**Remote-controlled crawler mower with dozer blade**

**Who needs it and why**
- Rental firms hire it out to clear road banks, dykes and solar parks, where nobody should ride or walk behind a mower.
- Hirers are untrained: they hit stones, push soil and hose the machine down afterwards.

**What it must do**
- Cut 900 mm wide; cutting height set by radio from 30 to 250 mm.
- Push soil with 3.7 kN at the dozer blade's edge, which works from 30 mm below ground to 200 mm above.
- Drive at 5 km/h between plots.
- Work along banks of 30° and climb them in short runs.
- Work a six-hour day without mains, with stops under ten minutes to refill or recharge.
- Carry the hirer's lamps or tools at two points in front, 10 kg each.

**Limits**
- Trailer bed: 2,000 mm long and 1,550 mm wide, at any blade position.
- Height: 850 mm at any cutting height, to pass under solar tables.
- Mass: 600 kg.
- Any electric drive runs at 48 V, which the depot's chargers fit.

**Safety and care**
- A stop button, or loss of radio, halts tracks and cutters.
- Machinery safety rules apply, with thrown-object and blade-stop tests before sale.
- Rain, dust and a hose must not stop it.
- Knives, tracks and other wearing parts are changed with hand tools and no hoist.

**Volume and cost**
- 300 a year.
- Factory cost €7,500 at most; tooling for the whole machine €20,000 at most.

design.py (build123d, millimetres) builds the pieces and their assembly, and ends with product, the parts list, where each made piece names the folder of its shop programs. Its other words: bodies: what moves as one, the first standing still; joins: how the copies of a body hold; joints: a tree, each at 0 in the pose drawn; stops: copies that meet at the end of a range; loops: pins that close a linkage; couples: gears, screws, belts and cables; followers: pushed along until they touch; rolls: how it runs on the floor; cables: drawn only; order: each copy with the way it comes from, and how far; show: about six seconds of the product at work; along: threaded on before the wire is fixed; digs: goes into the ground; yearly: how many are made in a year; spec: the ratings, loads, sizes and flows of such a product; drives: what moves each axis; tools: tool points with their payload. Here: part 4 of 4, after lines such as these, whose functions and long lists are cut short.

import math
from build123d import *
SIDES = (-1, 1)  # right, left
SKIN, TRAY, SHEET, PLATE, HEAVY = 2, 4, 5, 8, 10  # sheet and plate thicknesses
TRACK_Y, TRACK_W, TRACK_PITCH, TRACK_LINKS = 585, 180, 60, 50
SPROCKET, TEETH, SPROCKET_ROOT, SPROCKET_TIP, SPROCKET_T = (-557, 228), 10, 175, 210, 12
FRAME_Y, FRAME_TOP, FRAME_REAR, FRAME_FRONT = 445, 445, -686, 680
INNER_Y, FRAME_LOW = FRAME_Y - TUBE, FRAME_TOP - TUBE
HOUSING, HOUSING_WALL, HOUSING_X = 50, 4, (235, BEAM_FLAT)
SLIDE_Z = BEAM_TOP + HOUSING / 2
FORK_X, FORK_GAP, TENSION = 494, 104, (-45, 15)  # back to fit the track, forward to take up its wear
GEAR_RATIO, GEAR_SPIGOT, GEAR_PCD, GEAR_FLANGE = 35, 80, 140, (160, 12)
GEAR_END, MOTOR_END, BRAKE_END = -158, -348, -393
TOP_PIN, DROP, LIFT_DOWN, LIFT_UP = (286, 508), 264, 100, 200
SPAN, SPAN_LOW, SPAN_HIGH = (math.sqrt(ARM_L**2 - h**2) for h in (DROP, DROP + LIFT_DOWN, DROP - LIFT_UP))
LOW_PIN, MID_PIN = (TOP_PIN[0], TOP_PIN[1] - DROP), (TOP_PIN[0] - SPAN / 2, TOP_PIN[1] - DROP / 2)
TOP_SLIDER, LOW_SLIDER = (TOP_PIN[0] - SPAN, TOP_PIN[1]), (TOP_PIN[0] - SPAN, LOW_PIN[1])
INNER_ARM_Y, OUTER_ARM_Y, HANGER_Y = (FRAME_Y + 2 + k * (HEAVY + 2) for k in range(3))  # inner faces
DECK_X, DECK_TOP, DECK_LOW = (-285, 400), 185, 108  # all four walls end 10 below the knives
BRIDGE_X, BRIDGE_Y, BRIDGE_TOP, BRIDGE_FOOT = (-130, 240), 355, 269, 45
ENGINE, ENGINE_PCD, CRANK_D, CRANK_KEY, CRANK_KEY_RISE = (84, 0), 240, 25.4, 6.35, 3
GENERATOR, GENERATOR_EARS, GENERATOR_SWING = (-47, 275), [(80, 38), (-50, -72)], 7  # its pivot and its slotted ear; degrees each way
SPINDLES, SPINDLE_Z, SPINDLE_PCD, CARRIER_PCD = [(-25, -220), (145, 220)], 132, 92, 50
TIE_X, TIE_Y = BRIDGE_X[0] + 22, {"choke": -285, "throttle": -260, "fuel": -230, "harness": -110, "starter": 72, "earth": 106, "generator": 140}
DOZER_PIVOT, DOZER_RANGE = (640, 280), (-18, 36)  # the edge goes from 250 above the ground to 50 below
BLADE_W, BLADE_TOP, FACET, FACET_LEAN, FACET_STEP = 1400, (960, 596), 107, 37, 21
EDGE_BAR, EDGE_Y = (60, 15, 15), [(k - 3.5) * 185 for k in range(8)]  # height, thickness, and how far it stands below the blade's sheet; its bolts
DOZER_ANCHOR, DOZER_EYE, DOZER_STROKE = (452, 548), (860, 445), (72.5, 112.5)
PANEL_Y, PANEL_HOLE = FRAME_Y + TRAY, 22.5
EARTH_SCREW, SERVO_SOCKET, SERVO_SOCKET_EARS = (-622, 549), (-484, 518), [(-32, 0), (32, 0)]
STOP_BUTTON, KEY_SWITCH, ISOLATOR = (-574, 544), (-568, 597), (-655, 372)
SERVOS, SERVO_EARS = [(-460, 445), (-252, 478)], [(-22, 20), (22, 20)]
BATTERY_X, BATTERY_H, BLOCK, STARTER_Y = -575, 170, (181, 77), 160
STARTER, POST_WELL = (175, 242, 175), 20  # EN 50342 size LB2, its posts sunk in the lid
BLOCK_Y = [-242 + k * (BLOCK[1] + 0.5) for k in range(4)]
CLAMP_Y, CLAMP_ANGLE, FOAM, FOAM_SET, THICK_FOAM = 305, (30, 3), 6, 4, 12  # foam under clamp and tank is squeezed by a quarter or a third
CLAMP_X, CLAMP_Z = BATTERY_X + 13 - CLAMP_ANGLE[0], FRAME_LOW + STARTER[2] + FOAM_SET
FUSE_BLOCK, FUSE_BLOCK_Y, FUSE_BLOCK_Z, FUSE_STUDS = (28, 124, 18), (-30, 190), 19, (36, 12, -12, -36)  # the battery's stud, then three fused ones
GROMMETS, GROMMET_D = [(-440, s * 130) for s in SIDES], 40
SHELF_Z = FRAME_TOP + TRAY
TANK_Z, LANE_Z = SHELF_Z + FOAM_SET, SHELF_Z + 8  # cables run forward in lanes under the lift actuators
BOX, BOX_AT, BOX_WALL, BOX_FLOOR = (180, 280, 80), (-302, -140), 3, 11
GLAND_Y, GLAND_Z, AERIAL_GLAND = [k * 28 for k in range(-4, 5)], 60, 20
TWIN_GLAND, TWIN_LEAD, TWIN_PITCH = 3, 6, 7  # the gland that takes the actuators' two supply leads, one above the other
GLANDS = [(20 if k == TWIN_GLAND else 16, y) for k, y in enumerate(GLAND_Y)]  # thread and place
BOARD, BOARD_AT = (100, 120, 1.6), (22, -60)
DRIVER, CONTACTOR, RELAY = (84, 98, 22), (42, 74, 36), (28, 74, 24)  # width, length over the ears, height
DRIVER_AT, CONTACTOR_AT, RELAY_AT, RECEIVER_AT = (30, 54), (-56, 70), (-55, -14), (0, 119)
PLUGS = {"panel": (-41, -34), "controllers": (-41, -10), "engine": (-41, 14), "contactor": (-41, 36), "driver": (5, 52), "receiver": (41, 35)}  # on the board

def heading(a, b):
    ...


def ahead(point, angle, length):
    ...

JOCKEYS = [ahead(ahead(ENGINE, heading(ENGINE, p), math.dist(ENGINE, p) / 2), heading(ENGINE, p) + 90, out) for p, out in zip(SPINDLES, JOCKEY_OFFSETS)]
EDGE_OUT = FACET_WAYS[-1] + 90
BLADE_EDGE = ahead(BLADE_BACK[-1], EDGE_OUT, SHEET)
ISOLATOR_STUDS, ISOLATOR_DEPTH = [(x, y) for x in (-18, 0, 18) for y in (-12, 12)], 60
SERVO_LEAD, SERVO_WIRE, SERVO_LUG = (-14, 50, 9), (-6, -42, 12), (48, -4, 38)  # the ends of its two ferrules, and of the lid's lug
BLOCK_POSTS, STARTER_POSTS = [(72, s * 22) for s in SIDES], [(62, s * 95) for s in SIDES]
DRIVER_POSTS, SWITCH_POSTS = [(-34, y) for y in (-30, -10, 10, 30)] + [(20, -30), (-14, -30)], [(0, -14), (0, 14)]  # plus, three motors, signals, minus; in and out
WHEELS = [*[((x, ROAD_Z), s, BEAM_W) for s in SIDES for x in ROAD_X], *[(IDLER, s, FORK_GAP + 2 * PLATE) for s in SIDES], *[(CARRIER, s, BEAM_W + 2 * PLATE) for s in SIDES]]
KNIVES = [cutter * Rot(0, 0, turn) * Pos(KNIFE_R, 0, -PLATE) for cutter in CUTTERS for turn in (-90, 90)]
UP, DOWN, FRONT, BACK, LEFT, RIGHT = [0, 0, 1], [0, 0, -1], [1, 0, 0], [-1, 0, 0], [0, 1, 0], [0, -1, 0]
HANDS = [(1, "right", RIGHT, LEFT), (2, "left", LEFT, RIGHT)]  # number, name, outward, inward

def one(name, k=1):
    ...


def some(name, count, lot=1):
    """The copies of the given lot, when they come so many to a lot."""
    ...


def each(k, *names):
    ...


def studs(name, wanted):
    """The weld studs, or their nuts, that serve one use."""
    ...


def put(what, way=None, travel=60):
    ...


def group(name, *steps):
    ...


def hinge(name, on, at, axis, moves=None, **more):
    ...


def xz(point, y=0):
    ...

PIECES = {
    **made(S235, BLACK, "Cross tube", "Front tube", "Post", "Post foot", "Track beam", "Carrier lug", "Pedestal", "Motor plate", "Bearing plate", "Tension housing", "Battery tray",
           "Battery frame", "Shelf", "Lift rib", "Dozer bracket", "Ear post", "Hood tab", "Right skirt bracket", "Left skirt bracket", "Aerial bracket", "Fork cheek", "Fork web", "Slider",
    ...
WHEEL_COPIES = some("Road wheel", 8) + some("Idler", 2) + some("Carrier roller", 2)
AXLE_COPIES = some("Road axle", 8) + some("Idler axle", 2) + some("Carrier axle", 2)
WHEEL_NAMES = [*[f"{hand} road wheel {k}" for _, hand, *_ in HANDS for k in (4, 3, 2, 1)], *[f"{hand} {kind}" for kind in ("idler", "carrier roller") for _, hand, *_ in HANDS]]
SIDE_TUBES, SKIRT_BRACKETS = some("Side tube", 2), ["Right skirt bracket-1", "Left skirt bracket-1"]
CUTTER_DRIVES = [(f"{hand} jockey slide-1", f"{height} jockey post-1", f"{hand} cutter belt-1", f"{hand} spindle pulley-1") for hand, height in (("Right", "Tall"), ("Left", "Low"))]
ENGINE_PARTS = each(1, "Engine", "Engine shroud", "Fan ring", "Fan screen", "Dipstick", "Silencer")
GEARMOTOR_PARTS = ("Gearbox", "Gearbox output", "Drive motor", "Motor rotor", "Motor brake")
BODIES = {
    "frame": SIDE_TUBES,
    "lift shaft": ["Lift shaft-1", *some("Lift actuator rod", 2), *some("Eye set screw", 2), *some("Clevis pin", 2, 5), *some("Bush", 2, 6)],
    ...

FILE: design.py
JOINTS = [
    # 168 at the shaft, which the scissors turn into 300 at the deck: 200 up, 100 down. The actuators' ends are set on the machine, short of the slots' ends.
    {"name": "deck lift", "type": "slide", "on": "frame", "moves": "lift shaft", "at": xz(TOP_SLIDER), "axis": BACK, "range": [round(SPAN_LOW - SPAN, 2), round(SPAN_HIGH - SPAN, 2)]},
    hinge("dozer", "frame", xz(DOZER_PIVOT), LEFT, range=list(DOZER_RANGE)),
    hinge("dozer actuator", "frame", xz(DOZER_ANCHOR), LEFT),
    {"name": "dozer rod", "type": "slide", "on": "dozer actuator", "moves": "dozer rod", "at": xz(DOZER_EYE), "axis": xz(ahead((0, 0), heading(DOZER_ANCHOR, DOZER_EYE), 1)),
     "range": [-DOZER_STROKE[0], DOZER_STROKE[1]]},
]
LOOPS = [{"between": ["dozer rod", "dozer"], "at": xz(DOZER_EYE), "axis": LEFT}]
COUPLES = [{"follows": "generator", "drive": "engine", "between": ["Generator pulley-1", "Engine pulley-1"], "belt": "Generator belt-1"}]
FOLLOWERS = []
STOPS = [{"joint": "deck lift", "at": end, "between": ["Lift actuator rod-1", "Lift actuator-1"]} for end in JOINTS[0]["range"]]

# MIG fillets; the studs are shot on with a stud gun
WELDS = [*[(tube, cross) for tube in SIDE_TUBES for cross in (*some("Cross tube", 2), "Front tube-1")],
         *[("Battery tray-1", c) for c in (*SIDE_TUBES, "Cross tube-1", "Battery frame-1", *SKIRT_BRACKETS, *some("Lift rib", 4), "Aerial bracket-2")],
         *[("Shelf-1", c) for c in (*some("Cross tube", 2), "Aerial bracket-1")], *[("Front tube-1", c) for c in some("Dozer bracket", 4) + some("Actuator lug", 2)],
         *[("Cross tube-1", rib) for rib in some("Lift rib", 4)], *zip(some("Ear post", 2), some("Ear nut", 2)),
         *zip([*some("Hood tab", 4), *["Battery tray-1"] * 4, *SKIRT_BRACKETS], some("Hood nut", 10)),
         *[(stud, host) for use, host in {"Panel": "Side tube-1", "Strap": "Shelf-1", "Controller": "Battery tray-1"}.items() for stud in studs("Weld stud", use)],
         *[("Deck-1", c) for name, count in {"Hanger": 2, "Gauge bar": 2, "Guide rib": 2, "Spindle doubler": 2, "Guard nut": 8, "Tension nut": 4}.items() for c in some(name, count)],
         *[("Engine bridge-1", nut) for nut in some("Tension nut", 2, 3)], *[(a, b) for a in ("Dozer blade-1", "Dozer tube-1") for b in some("Dozer arm", 2) + some("Dozer rib", 2)]]
PRESSED = [*zip(some("Bush", 10), some("Inner arm", 2) + 2 * some("Outer arm", 2) + some("Hanger", 2) + some("Dozer arm", 2))]
SNAPPED = [*[(grommet, "Battery tray-1") for grommet in some("Grommet", 2)], *[(grommet, "Engine bridge-1") for grommet in (*some("Service plug", 2), "Clutch grommet-1")]]
# Foam strips and the receiver are stuck on with their own adhesive.
GLUED = [("Receiver-1", "Control box-1"), *[(strip, "Battery clamp-1") for strip in each(1, "Battery foam", "Starter foam")], *[(strip, "Shelf-1") for strip in some("Tank foam", 2)],
         ("Crank bolt-1", "Crankshaft-1"), ("End bolt-3", "Generator rotor-1"), *[(bolt, "Engine-1") for bolt in some("Engine bolt", 4)], *zip(some("Tension bolt", 6), some("Tension nut", 6)),
         *zip([*some("Guard screw", 7), "Clutch stop screw-1"], some("Guard nut", 8)), *[(bolt, "Dozer edge-1") for bolt in some("Edge bolt", len(EDGE_Y))]]

for k, (wheel, axle, name, (point, s, _)) in enumerate(zip(WHEEL_COPIES, AXLE_COPIES, WHEEL_NAMES, WHEELS), 1):
    side, hand = HANDS[s > 0][:2]
    BODIES[name] = [wheel, one("Wheel circlip", k), *some("Wheel bearing outer", 2, k)]
    PRESSED += [*[(ring, wheel) for ring in some("Wheel bearing outer", 2, k)], *[(ring, axle) for ring in some("Wheel bearing inner", 2, k)]]
    SNAPPED.append((one("Wheel circlip", k), wheel))
    GLUED += [(bolt, axle) for bolt in some("Axle bolt", 2, k)]
    COUPLES.append({"follows": name, "drive": f"{hand} track", "between": [wheel, one("Sprocket", side)], "belt": one("Track", side)})

for (k, hand, outward, inward), s, tube, (slide, jockey_post, belt, pulley) in zip(HANDS, SIDES, SIDE_TUBES, CUTTER_DRIVES):
    beam, y = one("Track beam", k), s * TRACK_Y
    BODIES |= {
        f"{hand} sprocket": [*each(k, "Sprocket", "Sprocket hub", "Sprocket key", "Gearbox output", "Hub spacer", "Flange bearing ring"), *some("Sprocket bolt", 4, k)],
        f"{hand} rotor": [one("Motor rotor", k)],
        f"{hand} fork": [*each(k, "Fork web", "Slider", "Slider plug", "Idler axle"), *[c for name in ("Wheel bearing inner", "Axle bolt", "Axle washer") for c in some(name, 2, 8 + k)],
                         *some("Fork cheek", 2, k)],
        f"{hand} adjuster": [one("Adjuster", k)],
        f"{hand} inner arm": [*each(k, "Inner arm", "Bush", "Long stub", "Short stub", "Pivot screw"), one("Pivot screw", 2 + k)],
        f"{hand} outer arm": [one("Outer arm", k), *each(2 + k, "Bush", "Short stub"), *each(4 + k, "Bush", "Pivot screw")],
        f"{hand} cutter": [*each(k, "Spindle", "Bearing spacer", "Pulley spacer", "Pulley key", "Knife carrier", "End washer", "End bolt"), pulley,
                           *[c for name in ("Spindle bearing inner", "Knife bolt", "Knife nut") for c in some(name, 2, k)], *some("Carrier bolt", 4, k)],
        f"{hand} jockey": [one("Jockey sheave", k)],
    }
    JOINTS += [
        hinge(f"{hand} track", "frame", xz(SPROCKET, y), LEFT, f"{hand} sprocket"),
        hinge(f"{hand} rotor", "frame", xz(SPROCKET, y + s * MOTOR_END), LEFT),
        hinge(f"{hand} adjuster", "frame", [HOUSING_X[0], y, SLIDE_Z], FRONT, type="screw", pitch=2, range=[end / 2 * 360 for end in TENSION],
              holds_by=each(k, "Adjuster lock nut", "Adjuster")),
        {"name": f"{hand} tension", "type": "slide", "on": "frame", "moves": f"{hand} fork", "at": [HOUSING_X[1], y, SLIDE_Z], "axis": FRONT, "range": list(TENSION)},
        hinge(f"{hand} inner arm", "lift shaft", xz(TOP_SLIDER, s * (INNER_ARM_Y + HEAVY / 2)), LEFT),
        hinge(f"{hand} outer arm", "frame", xz(TOP_PIN, s * (OUTER_ARM_Y + HEAVY / 2)), LEFT),
    ]
    LOOPS += [{"between": [f"{hand} inner arm", f"{hand} outer arm"], "at": xz(MID_PIN, s * (OUTER_ARM_Y + HEAVY / 2)), "axis": LEFT},
              {"type": "slot", "between": ["deck", f"{hand} outer arm"], "at": xz(LOW_SLIDER, s * (HANGER_Y + HEAVY / 2)), "axis": LEFT, "along": FRONT}]
    COUPLES += [{"follows": f"{hand} rotor", "drive": f"{hand} track", "ratio": GEAR_RATIO, "between": each(k, "Motor rotor", "Gearbox output"), "unit": True},
                {"follows": f"{hand} cutter", "drive": "engine", "between": [pulley, "Clutch pulley-1"], "belt": belt},
                {"follows": f"{hand} jockey", "drive": "engine", "between": [one("Jockey sheave", k), "Clutch pulley-1"], "belt": belt}]
    FOLLOWERS.append({"joint": f"{hand} tension", "between": each(k, "Slider plug", "Adjuster"), "toward": -1})  # the track pulls the idler back
    STOPS.append({"joint": f"{hand} tension", "at": TENSION[0], "between": each(k, "Slider", "Housing cap")})
    WELDS += [*[(tube, c) for c in (*some("Post", 2, k), *some("Hood tab", 2, k), *each(k, "Lift rail", "Ear post"), *each(2 * k, "Lift rib", "Dozer bracket"))],
              each(k, "Lift rail", "Pivot boss"), each(k, "Inner arm", "Long stub"), each(k, "Inner arm", "Short stub"), (one("Outer arm", k), one("Short stub", 2 + k)), (slide, jockey_post),
              *zip(some("Post", 2, k), some("Post foot", 2, k)),
              *[(beam, c) for c in (*some("Post foot", 2, k), *some("Carrier lug", 2, k), *each(k, "Pedestal foot", "Tension housing"))], each(k, "Pedestal foot", "Pedestal"),
              each(k, "Pedestal", "Motor plate"), each(k, "Pedestal", "Bearing plate"), each(k, "Tension housing", "Housing cap"), each(k, "Slider", "Slider plug"), each(k, "Slider", "Fork web"),
              *[(one("Fork web", k), c) for c in some("Fork cheek", 2, k)], each(k, "Dozer gusset", "Dozer arm"), (one("Dozer gusset", k), "Dozer blade-1")]
    PRESSED += [*[(ring, one("Spindle housing", k)) for ring in some("Spindle bearing outer", 2, k)], *[(ring, one("Spindle", k)) for ring in some("Spindle bearing inner", 2, k)]]
    SNAPPED.append(each(k, "Spindle circlip", "Spindle housing"))
    GLUED += [each(k, "End bolt", "Spindle"), (one("Clevis pin", 8 + k), "Lift shaft-1"), each(k, "Eye set screw", "Lift actuator rod"),
              *[(one("Pivot screw", n + k), stub) for n, stub in ((0, one("Long stub", k)), (2, one("Short stub", k)), (4, one("Short stub", 2 + k)))],
              *[(bolt, one(host, k)) for name, host in {"Carrier bolt": "Spindle", "Housing bolt": "Spindle doubler", "Sprocket bolt": "Sprocket hub", "Gearbox screw": "Motor plate",
                                                        "Flange screw": "Bearing plate"}.items() for bolt in some(name, 4, k)]]

JOINTS += [
    hinge("deck", "right inner arm", xz(LOW_PIN, -HANGER_Y - HEAVY / 2), LEFT),
    hinge("engine", "deck", (*ENGINE, BRIDGE_TOP), DOWN, "crank"),
    hinge("generator", "deck", (*GENERATOR, BRIDGE_TOP), DOWN),
    *[hinge(f"{hand} {kind}", "deck", (*points[k - 1], DECK_TOP), DOWN) for kind, points in (("cutter", SPINDLES), ("jockey", JOCKEYS)) for k, hand, *_ in HANDS],
    *[hinge(name, name.replace("idler", "fork") if "idler" in name else "frame", xz(point, s * TRACK_Y), LEFT) for name, (point, s, _) in zip(WHEEL_NAMES, WHEELS)],
]
for k, knife in enumerate(KNIVES, 1):  # a knife swings back at a stone, and the cutter's speed flings it out again
    BODIES[f"knife {k}"] = [one("Knife", k)]
    JOINTS.append(hinge(f"knife {k}", f"{HANDS[k > 2][1]} cutter", [round(v, 3) for v in knife.position], DOWN, holds_by="load"))
LOOPS.append({"between": ["deck", "left inner arm"], "at": xz(LOW_PIN, HANGER_Y + HEAVY / 2), "axis": LEFT})


def wheel_steps(k, way, outward, inward):
    """Wheel k is built on the bench, then bolted in."""
    bearings = [each(n, "Wheel bearing inner", "Wheel bearing outer") for n in (2 * k - 1, 2 * k)]
    bench = group(f"wheel {k}", put(WHEEL_COPIES[k - 1]), put(bearings[0], outward, 110), put(AXLE_COPIES[k - 1], outward, 130), put(bearings[1], outward), put(one("Wheel circlip", k), outward))
    return bench, [put(f"@wheel {k}", way, 160), *[put(one(name, n), side, 30) for n, side in ((2 * k - 1, inward), (2 * k, outward)) for name in ("Axle washer", "Axle bolt")]]


def clevis_steps(k, nut_side, head_side):
    return [put(one("Clevis pin", k), head_side, 70), put(one("Clevis washer", k), nut_side, 22), put(one("Clevis nut", k), nut_side, 20)]


def frame_steps():
    yield from [put("Side tube-1"), put([*some("Cross tube", 2), "Front tube-1"], LEFT), put("Side tube-2", LEFT), put("Battery tray-1", DOWN, 100), put(["Shelf-1", "Battery frame-1"], UP), put(SKIRT_BRACKETS, DOWN)]
    yield from [put(some("Lift rib", 4), UP), put(some("Dozer bracket", 4), DOWN), put(some("Actuator lug", 2), UP), put(some("Lift rail", 2) + some("Ear post", 2), UP)]
    yield from [put(some("Post", 4), DOWN), put(some("Post foot", 4), DOWN), put("Aerial bracket-1", UP), put("Aerial bracket-2", DOWN)]
    for k, _, outward, inward in HANDS:
        yield group(f"beam {k}", put(one("Track beam", k)), put(some("Carrier lug", 2, k), UP), put(each(k, "Pedestal foot", "Tension housing"), UP), put(one("Housing cap", k), BACK),
                    put(one("Pedestal", k), UP), put(one("Motor plate", k), inward), put(one("Bearing plate", k), outward))
        yield from [put(f"@beam {k}", outward), put([*some("Hood tab", 2, k), one("Pivot boss", k)], outward), put([*some("Hood nut", 2, k), one("Ear nut", k)], inward, 12)]
    yield from [{"put": some("Hood nut", 4, 2), "path": [[12, 0, 0], [0, 0, 200]]}, {"put": some("Hood nut", 2, 5), "path": [[12, 0, 0], [0, 0, -300]]}]
    yield from [put(studs("Weld stud", "Panel"), RIGHT), put(studs("Weld stud", "Strap"), UP), put(studs("Weld stud", "Controller"), DOWN)]


def running_gear_steps():
    for k, _, outward, inward in HANDS:
        yield from [put(some("Tie bolt", 2, k), outward, 110), {"put": some("Tie nut", 2, k), "path": [[0, 20.3 * inward[1], 0], [70, 0, 0]]},
                    put(one("Guide pad", k), outward), put(some("Pad screw", 2, k), outward)]
        for wheel in range(4 * k - 3, 4 * k + 1):
            bench, steps = wheel_steps(wheel, DOWN, outward, inward)
            yield from [bench, *steps]
        yield group(f"sprocket {k}", put(one("Sprocket hub", k)), put(one("Sprocket", k), outward), put(some("Sprocket bolt", 4, k), outward))
        yield group(f"gearmotor {k}", put(each(k, *GEARMOTOR_PARTS)), put(one("Sprocket key", k), FRONT))
        yield from [put(f"@sprocket {k}", BACK, 200), put(f"@gearmotor {k}", inward, 115), put(some("Gearbox screw", 4, k), inward, 370), put(one("Hub spacer", k), outward),
                    put(each(k, "Flange bearing", "Flange bearing ring"), outward), put(some("Flange screw", 4, k), outward)]
        bench, steps = wheel_steps(10 + k, UP, outward, inward)
        yield from [bench, *steps]
        bench, steps = wheel_steps(8 + k, FRONT, outward, inward)
        yield from [bench, group(f"fork {k}", put(one("Slider", k)), put(one("Slider plug", k), BACK), put(one("Fork web", k), FRONT), put(some("Fork cheek", 2, k), FRONT), *steps)]
        yield group(f"adjuster {k}", put(one("Adjuster", k)), put(one("Adjuster lock nut", k), FRONT, 80))
        yield from [put(f"@fork {k}", FRONT, 240), put(f"@adjuster {k}", BACK, 70)]


def deck_steps():
    fitted, scissors = [], []
    for (k, _, outward, inward), (slide, jockey_post, _, pulley), (way, back) in zip(HANDS, CUTTER_DRIVES, ((FRONT, BACK), (BACK, FRONT))):
        lower, upper = (each(n, "Spindle bearing inner", "Spindle bearing outer") for n in (2 * k - 1, 2 * k))
        yield group(f"spindle {k}", put(one("Spindle housing", k)), put(lower, UP, 100), put(one("Bearing spacer", k), UP, 80), put(upper, UP), put(one("Spindle circlip", k), UP),
                    put(one("Spindle", k), DOWN, 130))
        yield group(f"cutter {k}", put(one("Knife carrier", k)), put(some("Knife", 2, k), DOWN), put(some("Knife bolt", 2, k), DOWN), put(some("Knife nut", 2, k), UP))
        yield group(f"jockey {k}", put(slide), put(jockey_post, UP), put(each(k, "Jockey sheave", "Jockey sleeve"), UP), put(one("Jockey nut", k), UP))
        yield group(f"jack {k}", put(one("Jack screw", k)), put(one("Jack nut", k), back, 90))
        yield group(f"inner arm {k}", put(one("Inner arm", k)), put(each(k, "Long stub", "Short stub"), outward), put(one("Bush", k), inward))
        yield group(f"outer arm {k}", put(one("Outer arm", k)), put(one("Short stub", 2 + k), outward), put([one("Bush", 2 + k), one("Bush", 4 + k)], inward))
        fitted += [put(one("Bush", 6 + k), inward, 14), put(f"@spindle {k}", DOWN, 140), put(some("Housing bolt", 4, k), DOWN), put(one("Pulley spacer", k), UP),
                   put(one("Pulley key", k), FRONT, 20), put(pulley, UP, 70), put(one("End washer", k), UP), put(one("End bolt", k), UP),
                   put(f"@jockey {k}", UP), put(some("Tension washer", 2, k), UP), put(some("Tension bolt", 2, k), UP)]
        scissors += [put(f"@jack {k}", way, 80), put(f"@outer arm {k}", inward, 16), put(f"@inner arm {k}", inward, 28), put([one("Pivot screw", n + k) for n in (0, 2, 4)], outward)]
    yield group("power unit", put("Engine bridge-1"), put(some("Tension nut", 2, 3), DOWN, 90), put("Clutch grommet-1", BACK), put([*ENGINE_PARTS, "Crankshaft-1"], UP, 120),
                put(some("Engine bolt", 4), DOWN), put("Engine key-1", FRONT, 20), put("Engine pulley-1", DOWN, 110), put(each(1, "Clutch rotor", "Clutch pulley", "Clutch field"), DOWN, 90),
                put("End washer-4", DOWN), put("Crank bolt-1", DOWN), put(each(1, "Generator", "Generator rotor"), UP, 42), put(some("Tension washer", 2, 3), UP),
                put(some("Tension bolt", 2, 3), UP), put("Pulley key-3", FRONT, 20), put("Generator pulley-1", DOWN), put("End washer-3", DOWN), put("End bolt-3", DOWN))
    yield group("deck", put("Deck-1"), put(some("Hanger", 2) + some("Gauge bar", 2) + some("Guard nut", 4, 2), UP),
                put(some("Guide rib", 2) + some("Spindle doubler", 2) + some("Guard nut", 4) + some("Tension nut", 4), DOWN, 90),
                *fitted, put("@power unit", UP, 130), put(some("Bridge bolt", 4), UP, 30), put(some("Bridge nut", 4), DOWN),
                *[{"put": [belt], "in_place": "wound"} for belt in ("Left cutter belt-1", "Right cutter belt-1", "Generator belt-1")],  # endless: hung on before the power unit is lowered, then rolled on slack
                put(some("Service plug", 2), UP, 15), put(some("Belt cover", 2), UP, 100), put(some("Guard screw", 4), UP), put("Belt hatch-1", DOWN),
                put([*some("Guard screw", 7)[4:], "Clutch stop screw-1"], DOWN), *[step for k in (1, 2) for step in (put(f"@cutter {k}", DOWN), put(some("Carrier bolt", 4, k), DOWN))],
                *[put(what, way) for k, way in ((1, BACK), (2, FRONT)) for what in (one("Curtain", k), one("Curtain strip", k), some("Curtain screw", 5, k))],
                put(some("Curtain nut", 5), FRONT, 14), put(some("Curtain nut", 5, 2), BACK, 14), *scissors)


def lift_steps():
    """The deck rises into the frame with its scissors on, and four pins go in from outside, above the tracks."""
    yield group("lift", put("Lift shaft-1"), *[put(each(k, "Lift actuator", "Lift actuator rod"), outward, 70) for k, _, outward, _ in HANDS], put(some("Eye set screw", 2), UP))
    yield put("@lift", UP, 80)
    for k, _, outward, inward in HANDS:
        yield from [*clevis_steps(k, outward, inward), put(one("Bush", 10 + k), outward)]
    yield put("@deck", DOWN, 460)
    for k, _, outward, inward in HANDS:
        yield from [put(one("Clevis pin", 8 + k), outward, 70), *clevis_steps(6 + k, inward, outward)]
        yield {"put": [one("Track", k)], "in_place": "wound"}  # the endless track is levered over the retracted idler


def electrics_steps():
    yield from [put(some("Grommet", 2), UP), {"put": some("Motor controller", 2), "path": [[0, 0, -14], [-120, 0, 0]]}, put(studs("Stud nut", "Controller"), DOWN, 14),
                {"put": ["Isolator-1"], "path": [[0, -62, 0], [-100, 0, 0]]}, put("Isolator key-1", LEFT), put("Aerial-1", UP), put("Aerial-2", DOWN),
                put("Aerial nut-1", DOWN, 12), put("Aerial nut-2", UP, 12)]
    yield group("clamp", put("Battery clamp-1"), put(each(1, "Battery foam", "Starter foam"), DOWN), put(each(1, "Traction fuses", "Starter fuses"), FRONT),
                put(some("Fuse screw", 4), FRONT), put(some("Fuse nut", 4), BACK))
    yield from [put(some("Traction battery", 4) + ["Starter battery-1"], UP, 120), put("@clamp", UP), put(some("Clamp rod", 2), UP, 230),
                {"put": some("Clamp nut", 2), "path": [[0, 0, -24], [-150, 0, 0]]}, put(some("Clamp nut", 2, 2), UP)]
    yield group("panel", put("Switch panel-1"), put("Earth screw-1", RIGHT), put("Earth nut-1", LEFT),
                put(each(1, "Stop button", "Key switch", "Charging socket", "Volt meter", "Breaker", "Servo socket") + some("Cable servo", 2), RIGHT), put(some("Switch nut", 2), LEFT),
                put(some("Instrument screw", 8) + some("Servo lid screw", 2), RIGHT), put(some("Servo screw", 4), LEFT))
    yield from [{"put": ["@panel"], "path": [[0, -14, 0], [0, 0, 240]]}, put(studs("Stud nut", "Panel"), RIGHT)]


def shelf_steps():
    yield group("tank", put(each(1, "Fuel tank", "Fuel cap")), put(each(1, "Fuel tap", "Fuel filter"), FRONT))
    yield from [put(some("Tank foam", 2), UP), put("@tank", UP), put("Tank strap-1", UP, 200), put(studs("Stud nut", "Strap"), UP)]
    yield group("control box", put("Control box-1"), put(each(1, "Receiver", "Control board", "Actuator driver", "Contactor", "Actuator relay"), UP, 90),
                put(some("Board screw", 4) + some("Module screw", 6), UP, 90), put([*some("Gland", len(GLANDS) - 1), "Twin gland-1"], BACK), put(one("Gland", len(GLANDS)), RIGHT),
                put("Box lid-1", UP), put(some("Lid screw", 4), UP))
    yield from [put("@control box", UP, 100), put(some("Box screw", 4), DOWN)]


def dozer_and_hood_steps():
    yield group("dozer", put("Dozer blade-1"), put(some("Dozer arm", 2) + some("Dozer rib", 2), BACK), put("Dozer tube-1", BACK, 120), put(some("Dozer gusset", 2), BACK),
                *[put(one("Bush", 8 + k), inward) for k, _, _, inward in HANDS],
                put("Dozer edge-1", FRONT), put(some("Edge bolt", len(EDGE_Y)), xz(ahead((0, 0), EDGE_OUT, -1))))
    yield put("@dozer", FRONT, 150)
    for k, _, outward, inward in HANDS:
        yield from [put(one("Pivot spacer", k), DOWN), *clevis_steps(2 + k, outward, inward)]
    yield from [put(each(1, "Dozer actuator", "Dozer actuator rod"), [0.22, 0, 1], 120), *clevis_steps(5, RIGHT, LEFT), *clevis_steps(6, RIGHT, LEFT)]
    yield from [put("Rear skirt-1", BACK), put(some("Hood screw", 10)[6:], BACK), put("Rear hood-1", UP, 280), put(some("Hood screw", 2, 3), BACK), put("Nose-1", UP, 240)]
    for k, _, outward, _ in HANDS:
        yield from [put(some("Hood screw", 2, k), outward), *[put(one(name, k), outward) for name in ("Ear", "Ear washer", "Ear bolt", "Nose screw")]]


def cable(d, colour, *corners):
    """A run from corner to corner, bent at 3.5 diameters where there is room; a corner that is not on the frame names its body first."""
    bodies, points = [c[0] if len(c) == 4 else "frame" for c in corners], [Vector(c[-3:]) for c in corners]
    legs = [b - a for a, b in zip(points, points[1:])]
    leads = [0, *[max(3.5 * d * math.tan(math.radians(a.get_angle(b) / 2)), d) for a, b in zip(legs, legs[1:])], 0]
    room = [min(1, 0.98 * leg.length / (a + b or 1)) for leg, a, b in zip(legs, leads, leads[1:])]
    through = [(bodies[0], points[0], legs[0])]
    for k, (before, after) in enumerate(zip(legs, legs[1:]), 1):
        lead = leads[k] * min(room[k - 1:k + 1])
        through += [(bodies[k], points[k] - before.normalized() * lead, before), (bodies[k], points[k] + after.normalized() * lead, after)]
    through.append((bodies[-1], points[-1], legs[-1]))
    return {"d": d, "finish": f"{colour} rubber", "through": [[body, [round(v, 2) for v in p], [round(v, 3) for v in way.normalized()]] for body, p, way in through]}


def gland(k, x, above=0):
    """Out of the control box through gland k, so far above its axis, as far back as x."""
    return [(BOX_AT[0] - BOX[0] / 2 + inside, BOX_AT[1] + GLAND_Y[k], SHELF_Z + GLAND_Z + above) for inside in (16, x - BOX_AT[0] + BOX[0] / 2)]


def grommet(side, dx, dy, top, low):
    """Down through the tray, beside the middle of a grommet."""
    return [(GROMMETS[side > 0][0] + dx, GROMMETS[side > 0][1] + dy, z) for z in (top, low)]


def slung(name, x, y, z=LANE_Z):
    """From the frame, in a hanging loop that is long enough for the whole lift, to its tie on the engine bridge."""
    tie, low, top = TIE_Y[name], BRIDGE_TOP - 28, BRIDGE_TOP + 7
    return [(x, y, z), ("deck", x, y, low), ("deck", x, tie + math.copysign(min(60, abs(y - tie) / 2.5), y - tie), low), ("deck", x, tie, top), ("deck", TIE_X + 20, tie, top)]


def post(block_number, side):
    """A ring terminal on a traction battery."""
    return (BATTERY_X + BLOCK_POSTS[0][0], BLOCK_Y[block_number] + side * BLOCK_POSTS[1][1], FRAME_LOW + BATTERY_H + 8)


def fuse(block_number, k):
    return (CLAMP_X + CLAMP_ANGLE[1] + FUSE_BLOCK[2] + 10, FUSE_BLOCK_Y[block_number] + FUSE_STUDS[k], CLAMP_Z + FUSE_BLOCK_Z)


def terminal(at, module, point):
    """On top of a module in the control box."""
    return (*[sum(v) for v in zip(BOX_AT, at, point)], SHELF_Z + BOX_FLOOR + module[2] + 10)


def plug(name, z=SHELF_Z + GLAND_Z):
    """Up out of a plug of the control board."""
    x, y = (sum(v) for v in zip(BOX_AT, BOARD_AT, PLUGS[name]))
    return [(x, y, SHELF_Z + BOX_FLOOR + BOARD[2] + 7), (x, y, z)]


def pole(k, y):
    """From a stud of the isolator, inward as far as y."""
    return [(ISOLATOR[0] + ISOLATOR_STUDS[k][0], inward, ISOLATOR[1] - ISOLATOR_STUDS[k][1]) for inward in (FRAME_Y - ISOLATOR_DEPTH, y)]


def ferrule(k, end, z):
    """From a servo, up or down as far as z."""
    return [(SERVOS[k][0] + end[0], -PANEL_Y - end[2], height) for height in (SERVOS[k][1] + end[1], z)]


def on_deck(*points):
    return [("deck", *point) for point in points]


MINUS_12, PLUS_12 = ((BATTERY_X + x, STARTER_Y + y, FRAME_LOW + STARTER[2] + 4) for x, y in STARTER_POSTS)
EARTH = (EARTH_SCREW[0], 16 - PANEL_Y, EARTH_SCREW[1])
# Supply rails
#   48 V: four 20 Ah blocks in series, to a fuse block beside their plus post. 100 A fuse, 16 mm2: through the contactor to two 60 A motor controllers.
#   60 A fuse, 10 mm2: the generator (52 A). 20 A fuse, 2.5 mm2: charging socket and volt meter; and in 4 mm2, 6 thick to fit the twin gland,
#   through the 15 A breaker and the actuator relay to the actuator driver (12 A).
#   12 V: the 55 Ah battery, to a fuse block beside its plus post. 150 A fuse, 16 mm2 in a conduit: the starter, and back from the engine's charging coil.
#   10 A fuse, 1.5 mm2: through the stop loop to board and servos.
#   5 V: the control board's regulator (0.5 A), for its processor and the receiver.
#   Minus: each battery has its own pole of the isolator, 16 mm2. They meet only behind it, at the controllers, the engine block (with the generator) and
#   the earth screw. The charging socket alone has its minus on the pack.
# Loads
#   Track motors (20 A, 50 A peak): their controller, by a phase cable of 3 x 6 mm2; Hall sensors and brake coil: the same controller, by a lead of their own.
#   Lift actuators and dozer actuator (4 A each): a channel of the actuator driver each, 2 x 2.5 mm2; the lift's leads also carry its Hall sensors, by which
#   the driver keeps the two in step. The end switches are inside the actuators.
#   Starter solenoid, ignition and blade clutch (4 A): relays K1, K2 and K4 of the board, by the engine harness. The clutch is off while the starter runs
#   and whenever the radio's blade switch is. Throttle and choke servos (2 A each): the board's signals and the stop loop's 12 V, at their socket.
#   Coils of contactor and actuator relay: relay K3. Aerials: the receiver, by a coaxial lead each; one looks forward and sideways, the other back.
#   Stop loop: key switch, stop button and the isolator's auxiliary contact in series. Opened, it takes the 12 V from the board's relays: contactor and
#   actuator relay drop, the track brakes close, the clutch lets go and brakes the knives, and K2 earths the ignition. The processor drops the same relays
#   when the radio is lost.
CABLES = [
    *[cable(7, "red", post(k, 1), post(k + 1, -1)) for k in range(3)],  # the blocks in series
    cable(8, "red", post(3, 1), (-530, 8, 603), fuse(0, 0)),  # pack to its fuses
    cable(8, "red", fuse(0, 1), (-472, -18, 610), *gland(7, -472)[::-1], terminal(CONTACTOR_AT, CONTACTOR, SWITCH_POSTS[1])),  # main fuse to contactor
    cable(8, "red", terminal(CONTACTOR_AT, CONTACTOR, SWITCH_POSTS[0]), *gland(6, -448), *grommet(-1, -3, 8, 450, 368), (-540, -135, 378), (-593, -135, 378)),  # contactor to controllers
    *[cable(d, colour, (x, -111, 380), (x, 111, 380)) for d, colour, x in ((8, "red", -615), (8, "black", -635), (5, "grey", -655))],
    *[cable(9, "black", (-593, s * 255, 380), (-557, s * 255, 380), (-557, s * 247, 289)) for s in SIDES],  # phases
    *[cable(5, "grey", (-593, s * 225, 380), (-557, s * 225, 380), (-557, s * 215, 284)) for s in SIDES],  # Hall sensors and brake
    cable(6, "grey", *plug("controllers"), *gland(1, -448), *grommet(-1, -4, 0, 489, 346), (-540, -178, 372), (-593, -178, 372)),  # board to controllers
    cable(8, "black", post(0, -1), (-462, -264, 590), (-462, 40, 590), *grommet(1, -7, -6, 530, 365), (-530, 325, 372), *pole(0, 325)[::-1]),  # pack to isolator
    cable(8, "black", MINUS_12, (-470, 85, 590), *grommet(1, -6, 7, 570, 372), (-515, 350, 384), *pole(4, 350)[::-1]),  # starter battery to isolator
    cable(8, "black", *pole(1, 350), (-668, 310, 362), (-668, 279, 372)),  # isolator to controllers
    cable(7, "black", *pole(5, 350), (-650, 310, 360), (-656, 279, 372)),  # joins the two poles there
    cable(8, "black", pole(5, 0)[0], (-605, 355, 350), (-490, 330, 345), *grommet(1, 8, 0, 440, 345)[::-1], (-440, 322, LANE_Z), *slung("earth", -170, 322),
          *on_deck((-65, 100, 285), (-32, 45, 324))),  # engine earth
    cable(6, "black", (-593, -200, 380), (-530, -200, 380), *grommet(-1, -11, 5, 436, 376)[::-1], (-450, -275, 430), (-620, -345, 470), (-630, -375, 540),
          EARTH),  # controllers to earth screw
    cable(6, "black", EARTH, (-612, -420, 620), (-470, -415, 625), (-458, -425, 565), (-441, -428, 558)),  # to the breaker's N pole
    cable(4, "black", EARTH, (-605, -425, 520), (-560, -436, 490), (-520, -436, 515), (-504, -439, 518)),  # to servos and panel harness
    cable(7, "orange", fuse(0, 2), (-510, -30, 620), (-440, 80, 595), (-455, 250, 540), (-455, 265, 465), (-455, 340, LANE_Z), *slung("generator", -152, 340),
          *on_deck((-60, 145, 300), (-60, 160, 399), (-62, 205, 399))),  # generator plus
    cable(7, "black", *on_deck((-40, 204, 399), (-40, 140, 399), (-60, 70, 340), (-32, 45, 332))),  # generator minus
    cable(4, "red", fuse(0, 3), (-530, -66, 603), (-489, -380, 600), (-489, -427, 600)),  # charging socket
    cable(4, "black", post(0, -1), (-495, -330, 590), (-493, -427, 593)),  # its minus, so that it charges with the isolator off
    cable(3, "red", (-484, -427, 596), (-484, -405, 594), (-484, -405, 556), (-484, -429, 556)),  # volt meter
    cable(3, "black", EARTH, (-600, -425, 572), (-535, -425, 570), (-514, -432, 556)),
    cable(8, "red", PLUS_12, (-535, 232, 600), fuse(1, 0)),  # starter battery to its fuses
    cable(10, "black", fuse(1, 1), (-481, 225, 610), (-480, 240, 476), (-465, 357, 442), (-406, 358, LANE_Z), *slung("starter", -188, 358),
          *on_deck((-62, 56, 280), (-68, -51, 305), (-70, -142, 341), (11, -150, 344))),  # starter, in its conduit
    cable(6, "red", fuse(0, 3), (-545, -95, 611), (-470, -230, 614), (-453, -338, 607), (-432, -423, 592)),  # fuse to breaker
    cable(TWIN_LEAD, "red", (-432, -423, 579), (-440, -300, 577), (-480, -200, 555), *gland(TWIN_GLAND, -475, -TWIN_PITCH / 2)[::-1],
          terminal(RELAY_AT, RELAY, SWITCH_POSTS[0])),  # breaker to relay
    cable(TWIN_LEAD, "red", terminal(RELAY_AT, RELAY, SWITCH_POSTS[1]), terminal(DRIVER_AT, DRIVER, DRIVER_POSTS[0])),  # relay to driver
    cable(TWIN_LEAD, "black", (-432, -423, 569), (-436, -300, 566), (-468, -202, 553), *gland(TWIN_GLAND, -463, TWIN_PITCH / 2)[::-1], (-300, -150, 494),
          terminal(DRIVER_AT, DRIVER, DRIVER_POSTS[5])),  # the breaker's N pole to the driver
    cable(7, "black", terminal(DRIVER_AT, DRIVER, DRIVER_POSTS[1]), (-325, -112, 512), *gland(4, -445), (-445, -170, 575), (-475, -322, 575), (-480, -322, 541)),  # right lift actuator
    cable(7, "black", terminal(DRIVER_AT, DRIVER, DRIVER_POSTS[2]), (-325, -95, 520), *gland(5, -445), (-440, -80, 575), (-425, 250, 585), (-480, 322, 580),
          (-480, 322, 541)),  # left lift actuator
    cable(7, "black", terminal(DRIVER_AT, DRIVER, DRIVER_POSTS[3]), (-335, -30, 509), *gland(8, -445), (-450, -60, 460), (-470, -120, 457), (-445, -345, 457),
          (-230, -398, 457), (-150, -400, 430), (440, -400, 430), (475, -370, 465), (511, -140, 465), (511, -90, 533), ("dozer actuator", 511, -33, 533)),  # dozer actuator
    cable(4, "red", fuse(1, 3), (-535, 154, 612), (-540, -100, 630), (-565, -370, 605), (-565, -413, 601)),  # fuse to key switch
    cable(4, "red", (-568, -413, 592), (-568, -392, 592), (-574, -392, 550), (-574, -413, 550)),  # key switch to stop button
    cable(5, "red", (-579, -413, 541), (-585, -360, 560), (-540, -345, 460), (-470, -300, 420), *grommet(-1, 7, 5, 420, 345), (-520, 0, 335), (-530, 300, 335),
          *pole(2, 360)[::-1]),  # twin lead, stop button to isolator
    cable(8, "black", *plug("panel"), *gland(0, -448), (-460, -270, 560), (-565, -340, 560), (-569, -385, 545), (-569, -413, 541)),  # panel harness
    cable(4, "grey", (-565, -416, 540), (-540, -432, 530), (-504, -439, 523)),  # on to the servos' socket
    cable(4, "black", *ferrule(0, SERVO_LEAD, SERVO_SOCKET[1] - 8)),  # throttle servo
    cable(4, "black", *ferrule(1, SERVO_LEAD, 546), (-330, -458, 546), (-400, -458, 518), (-459, -458, 518)),  # choke servo
    cable(7, "black", *plug("engine"), *gland(2, -447), (-437, -226, 478), (-410, -335, LANE_Z), *slung("harness", -152, -335),
          *on_deck((-53, -91, 305), (-44, -79, 353), (-18, -65, 389))),  # engine harness
    cable(4, "black", *on_deck((-28, -50, 380), (-60, -55, 375), (-100, -20, 290), (-150, 0, 280), (-152, 0, 227), (-50, 0, 227), (-17, 7, 195))),  # from its plug to the clutch
    cable(4, "grey", *plug("driver", 505), (-252, -116, 510), terminal(DRIVER_AT, DRIVER, DRIVER_POSTS[4])),  # board to driver
    cable(3, "grey", *plug("receiver", 500), (-222, -100, 495), (-230, -21, 480), (-279, -21, 459)),  # board to receiver
    cable(3, "red", *plug("contactor", 485), (-343, -154, 480)),  # relay coil
    cable(3, "red", (-357, -128, 480), (-358, -95, 485)),  # on to the contactor's
    cable(3, "black", (-286, -21, 466), (-286, -21, 520), (-280, -230, 512), (-280, -322, 509), (-235, -330, 535), (-150, -330, 535), (-137, -312, 537)),  # front aerial
    cable(3, "black", (-296, -21, 466), (-308, -30, 507), (-278, -197, 506), (-284, -320, 507), (-332, -343, 478), (-365, -324, 470), (-444, -271, 434),
          *grommet(-1, 9, -6, 412, 340), (-592, -29, 349), (-644, -2, 359), (-648, 0, 315)),  # rear aerial
    cable(5, "grey", *ferrule(0, SERVO_WIRE, 385), (-453, -385, 353), (-296, -385, 397), *slung("throttle", -170, -385, 430),
          *on_deck((179, -260, 276), (325, -231, 389), (325, -150, 389))),  # throttle wire
    cable(5, "grey", *ferrule(1, SERVO_WIRE, 396), (-240, -400, 397), *slung("choke", -186, -365, 430), *on_deck((200, -285, 276), (352, -250, 389), (352, -150, 389))),  # choke wire
    cable(10, "black", (-166, 3, 565), (-166, -50, 565), (-245, -50, 565), (-245, 22, 565), (-245, 25, 465), *slung("fuel", -176, 25, 465),
          *on_deck((-40, -230, 285), (220, -230, 290), (339, -225, 364), (339, -150, 364))),  # fuel hose
]

product = {
    "name": "Remote-controlled crawler mower with dozer blade",
    "yearly": 300,
    "pieces": PIECES,
    "bodies": BODIES,
    "joins": [*[[*p, "weld"] for p in WELDS], *[[*p, "press"] for p in PRESSED], *[[*p, "snap"] for p in SNAPPED], *[[*p, "glue"] for p in GLUED]],
    "joints": JOINTS,
    "loops": LOOPS,
    "couples": COUPLES,
    "followers": FOLLOWERS,
    "stops": STOPS,
    "drives": [
        # 800 W at 3000 rpm (20 A) through 35:1 at 90% gives 80 N m up to 3.1 km/h. 50 A gives 201 N m: the blade's push takes 197 with rolling, a bank of 30 degrees 160.
        *[{"joint": f"{hand} track", "by": each(k, "Drive motor", "Motor rotor"), "rated": 80, "peak": 201, "speed": 900, "brake": True} for k, hand, *_ in HANDS],
        {"joint": "deck lift", "by": ["Lift actuator-1", "Lift actuator rod-1"], "rated": 24000, "peak": 24000, "speed": 5, "brake": True},
        # 12 kN on an arm of 139 at the least
        {"joint": "dozer", "by": ["Dozer actuator-1", "Dozer actuator rod-1"], "rated": 1660, "peak": 1660, "speed": 1.2, "brake": True},
        {"joint": "engine", "by": ["Engine-1", "Crankshaft-1"], "rated": 35, "peak": 42, "speed": 21600},
    ],
    "tools": [{"on": "Dozer edge-1", "at": xz(BLADE_EDGE), "payload_kg": 100}],
    "rolls": {"along": FRONT, "wheels": [[f"{hand} track", one("Sprocket", k)] for k, hand, *_ in HANDS]},
    "digs": ["Dozer blade-1", "Dozer edge-1", *some("Edge bolt", len(EDGE_Y))],
    "cables": CABLES,
    "order": [*frame_steps(), *running_gear_steps(), *shelf_steps(), *deck_steps(), *lift_steps(), *electrics_steps(), *dozer_and_hood_steps()],
    "show": [
        {"move": {"deck lift": -70, "dozer": -18, "engine": 720}, "seconds": 1.2},
        {"move": {"roll": 600, "engine": 4320}, "seconds": 1.8, "steady": True},
        {"move": {"deck lift": 70, "dozer": 27}, "seconds": 1.5},
        {"move": {"roll": 1100}, "seconds": 1.3, "steady": True},
        {"move": {"deck lift": 0, "dozer": 0}, "seconds": 1},
    ],
    "spec": {"grams": 494000, "size": [None, BLADE_W, None], "volts": 48, "loads": [{"on": "Dozer edge-1", "newtons": 3700, "way": BACK, "at": xz(BLADE_EDGE)}]},
}
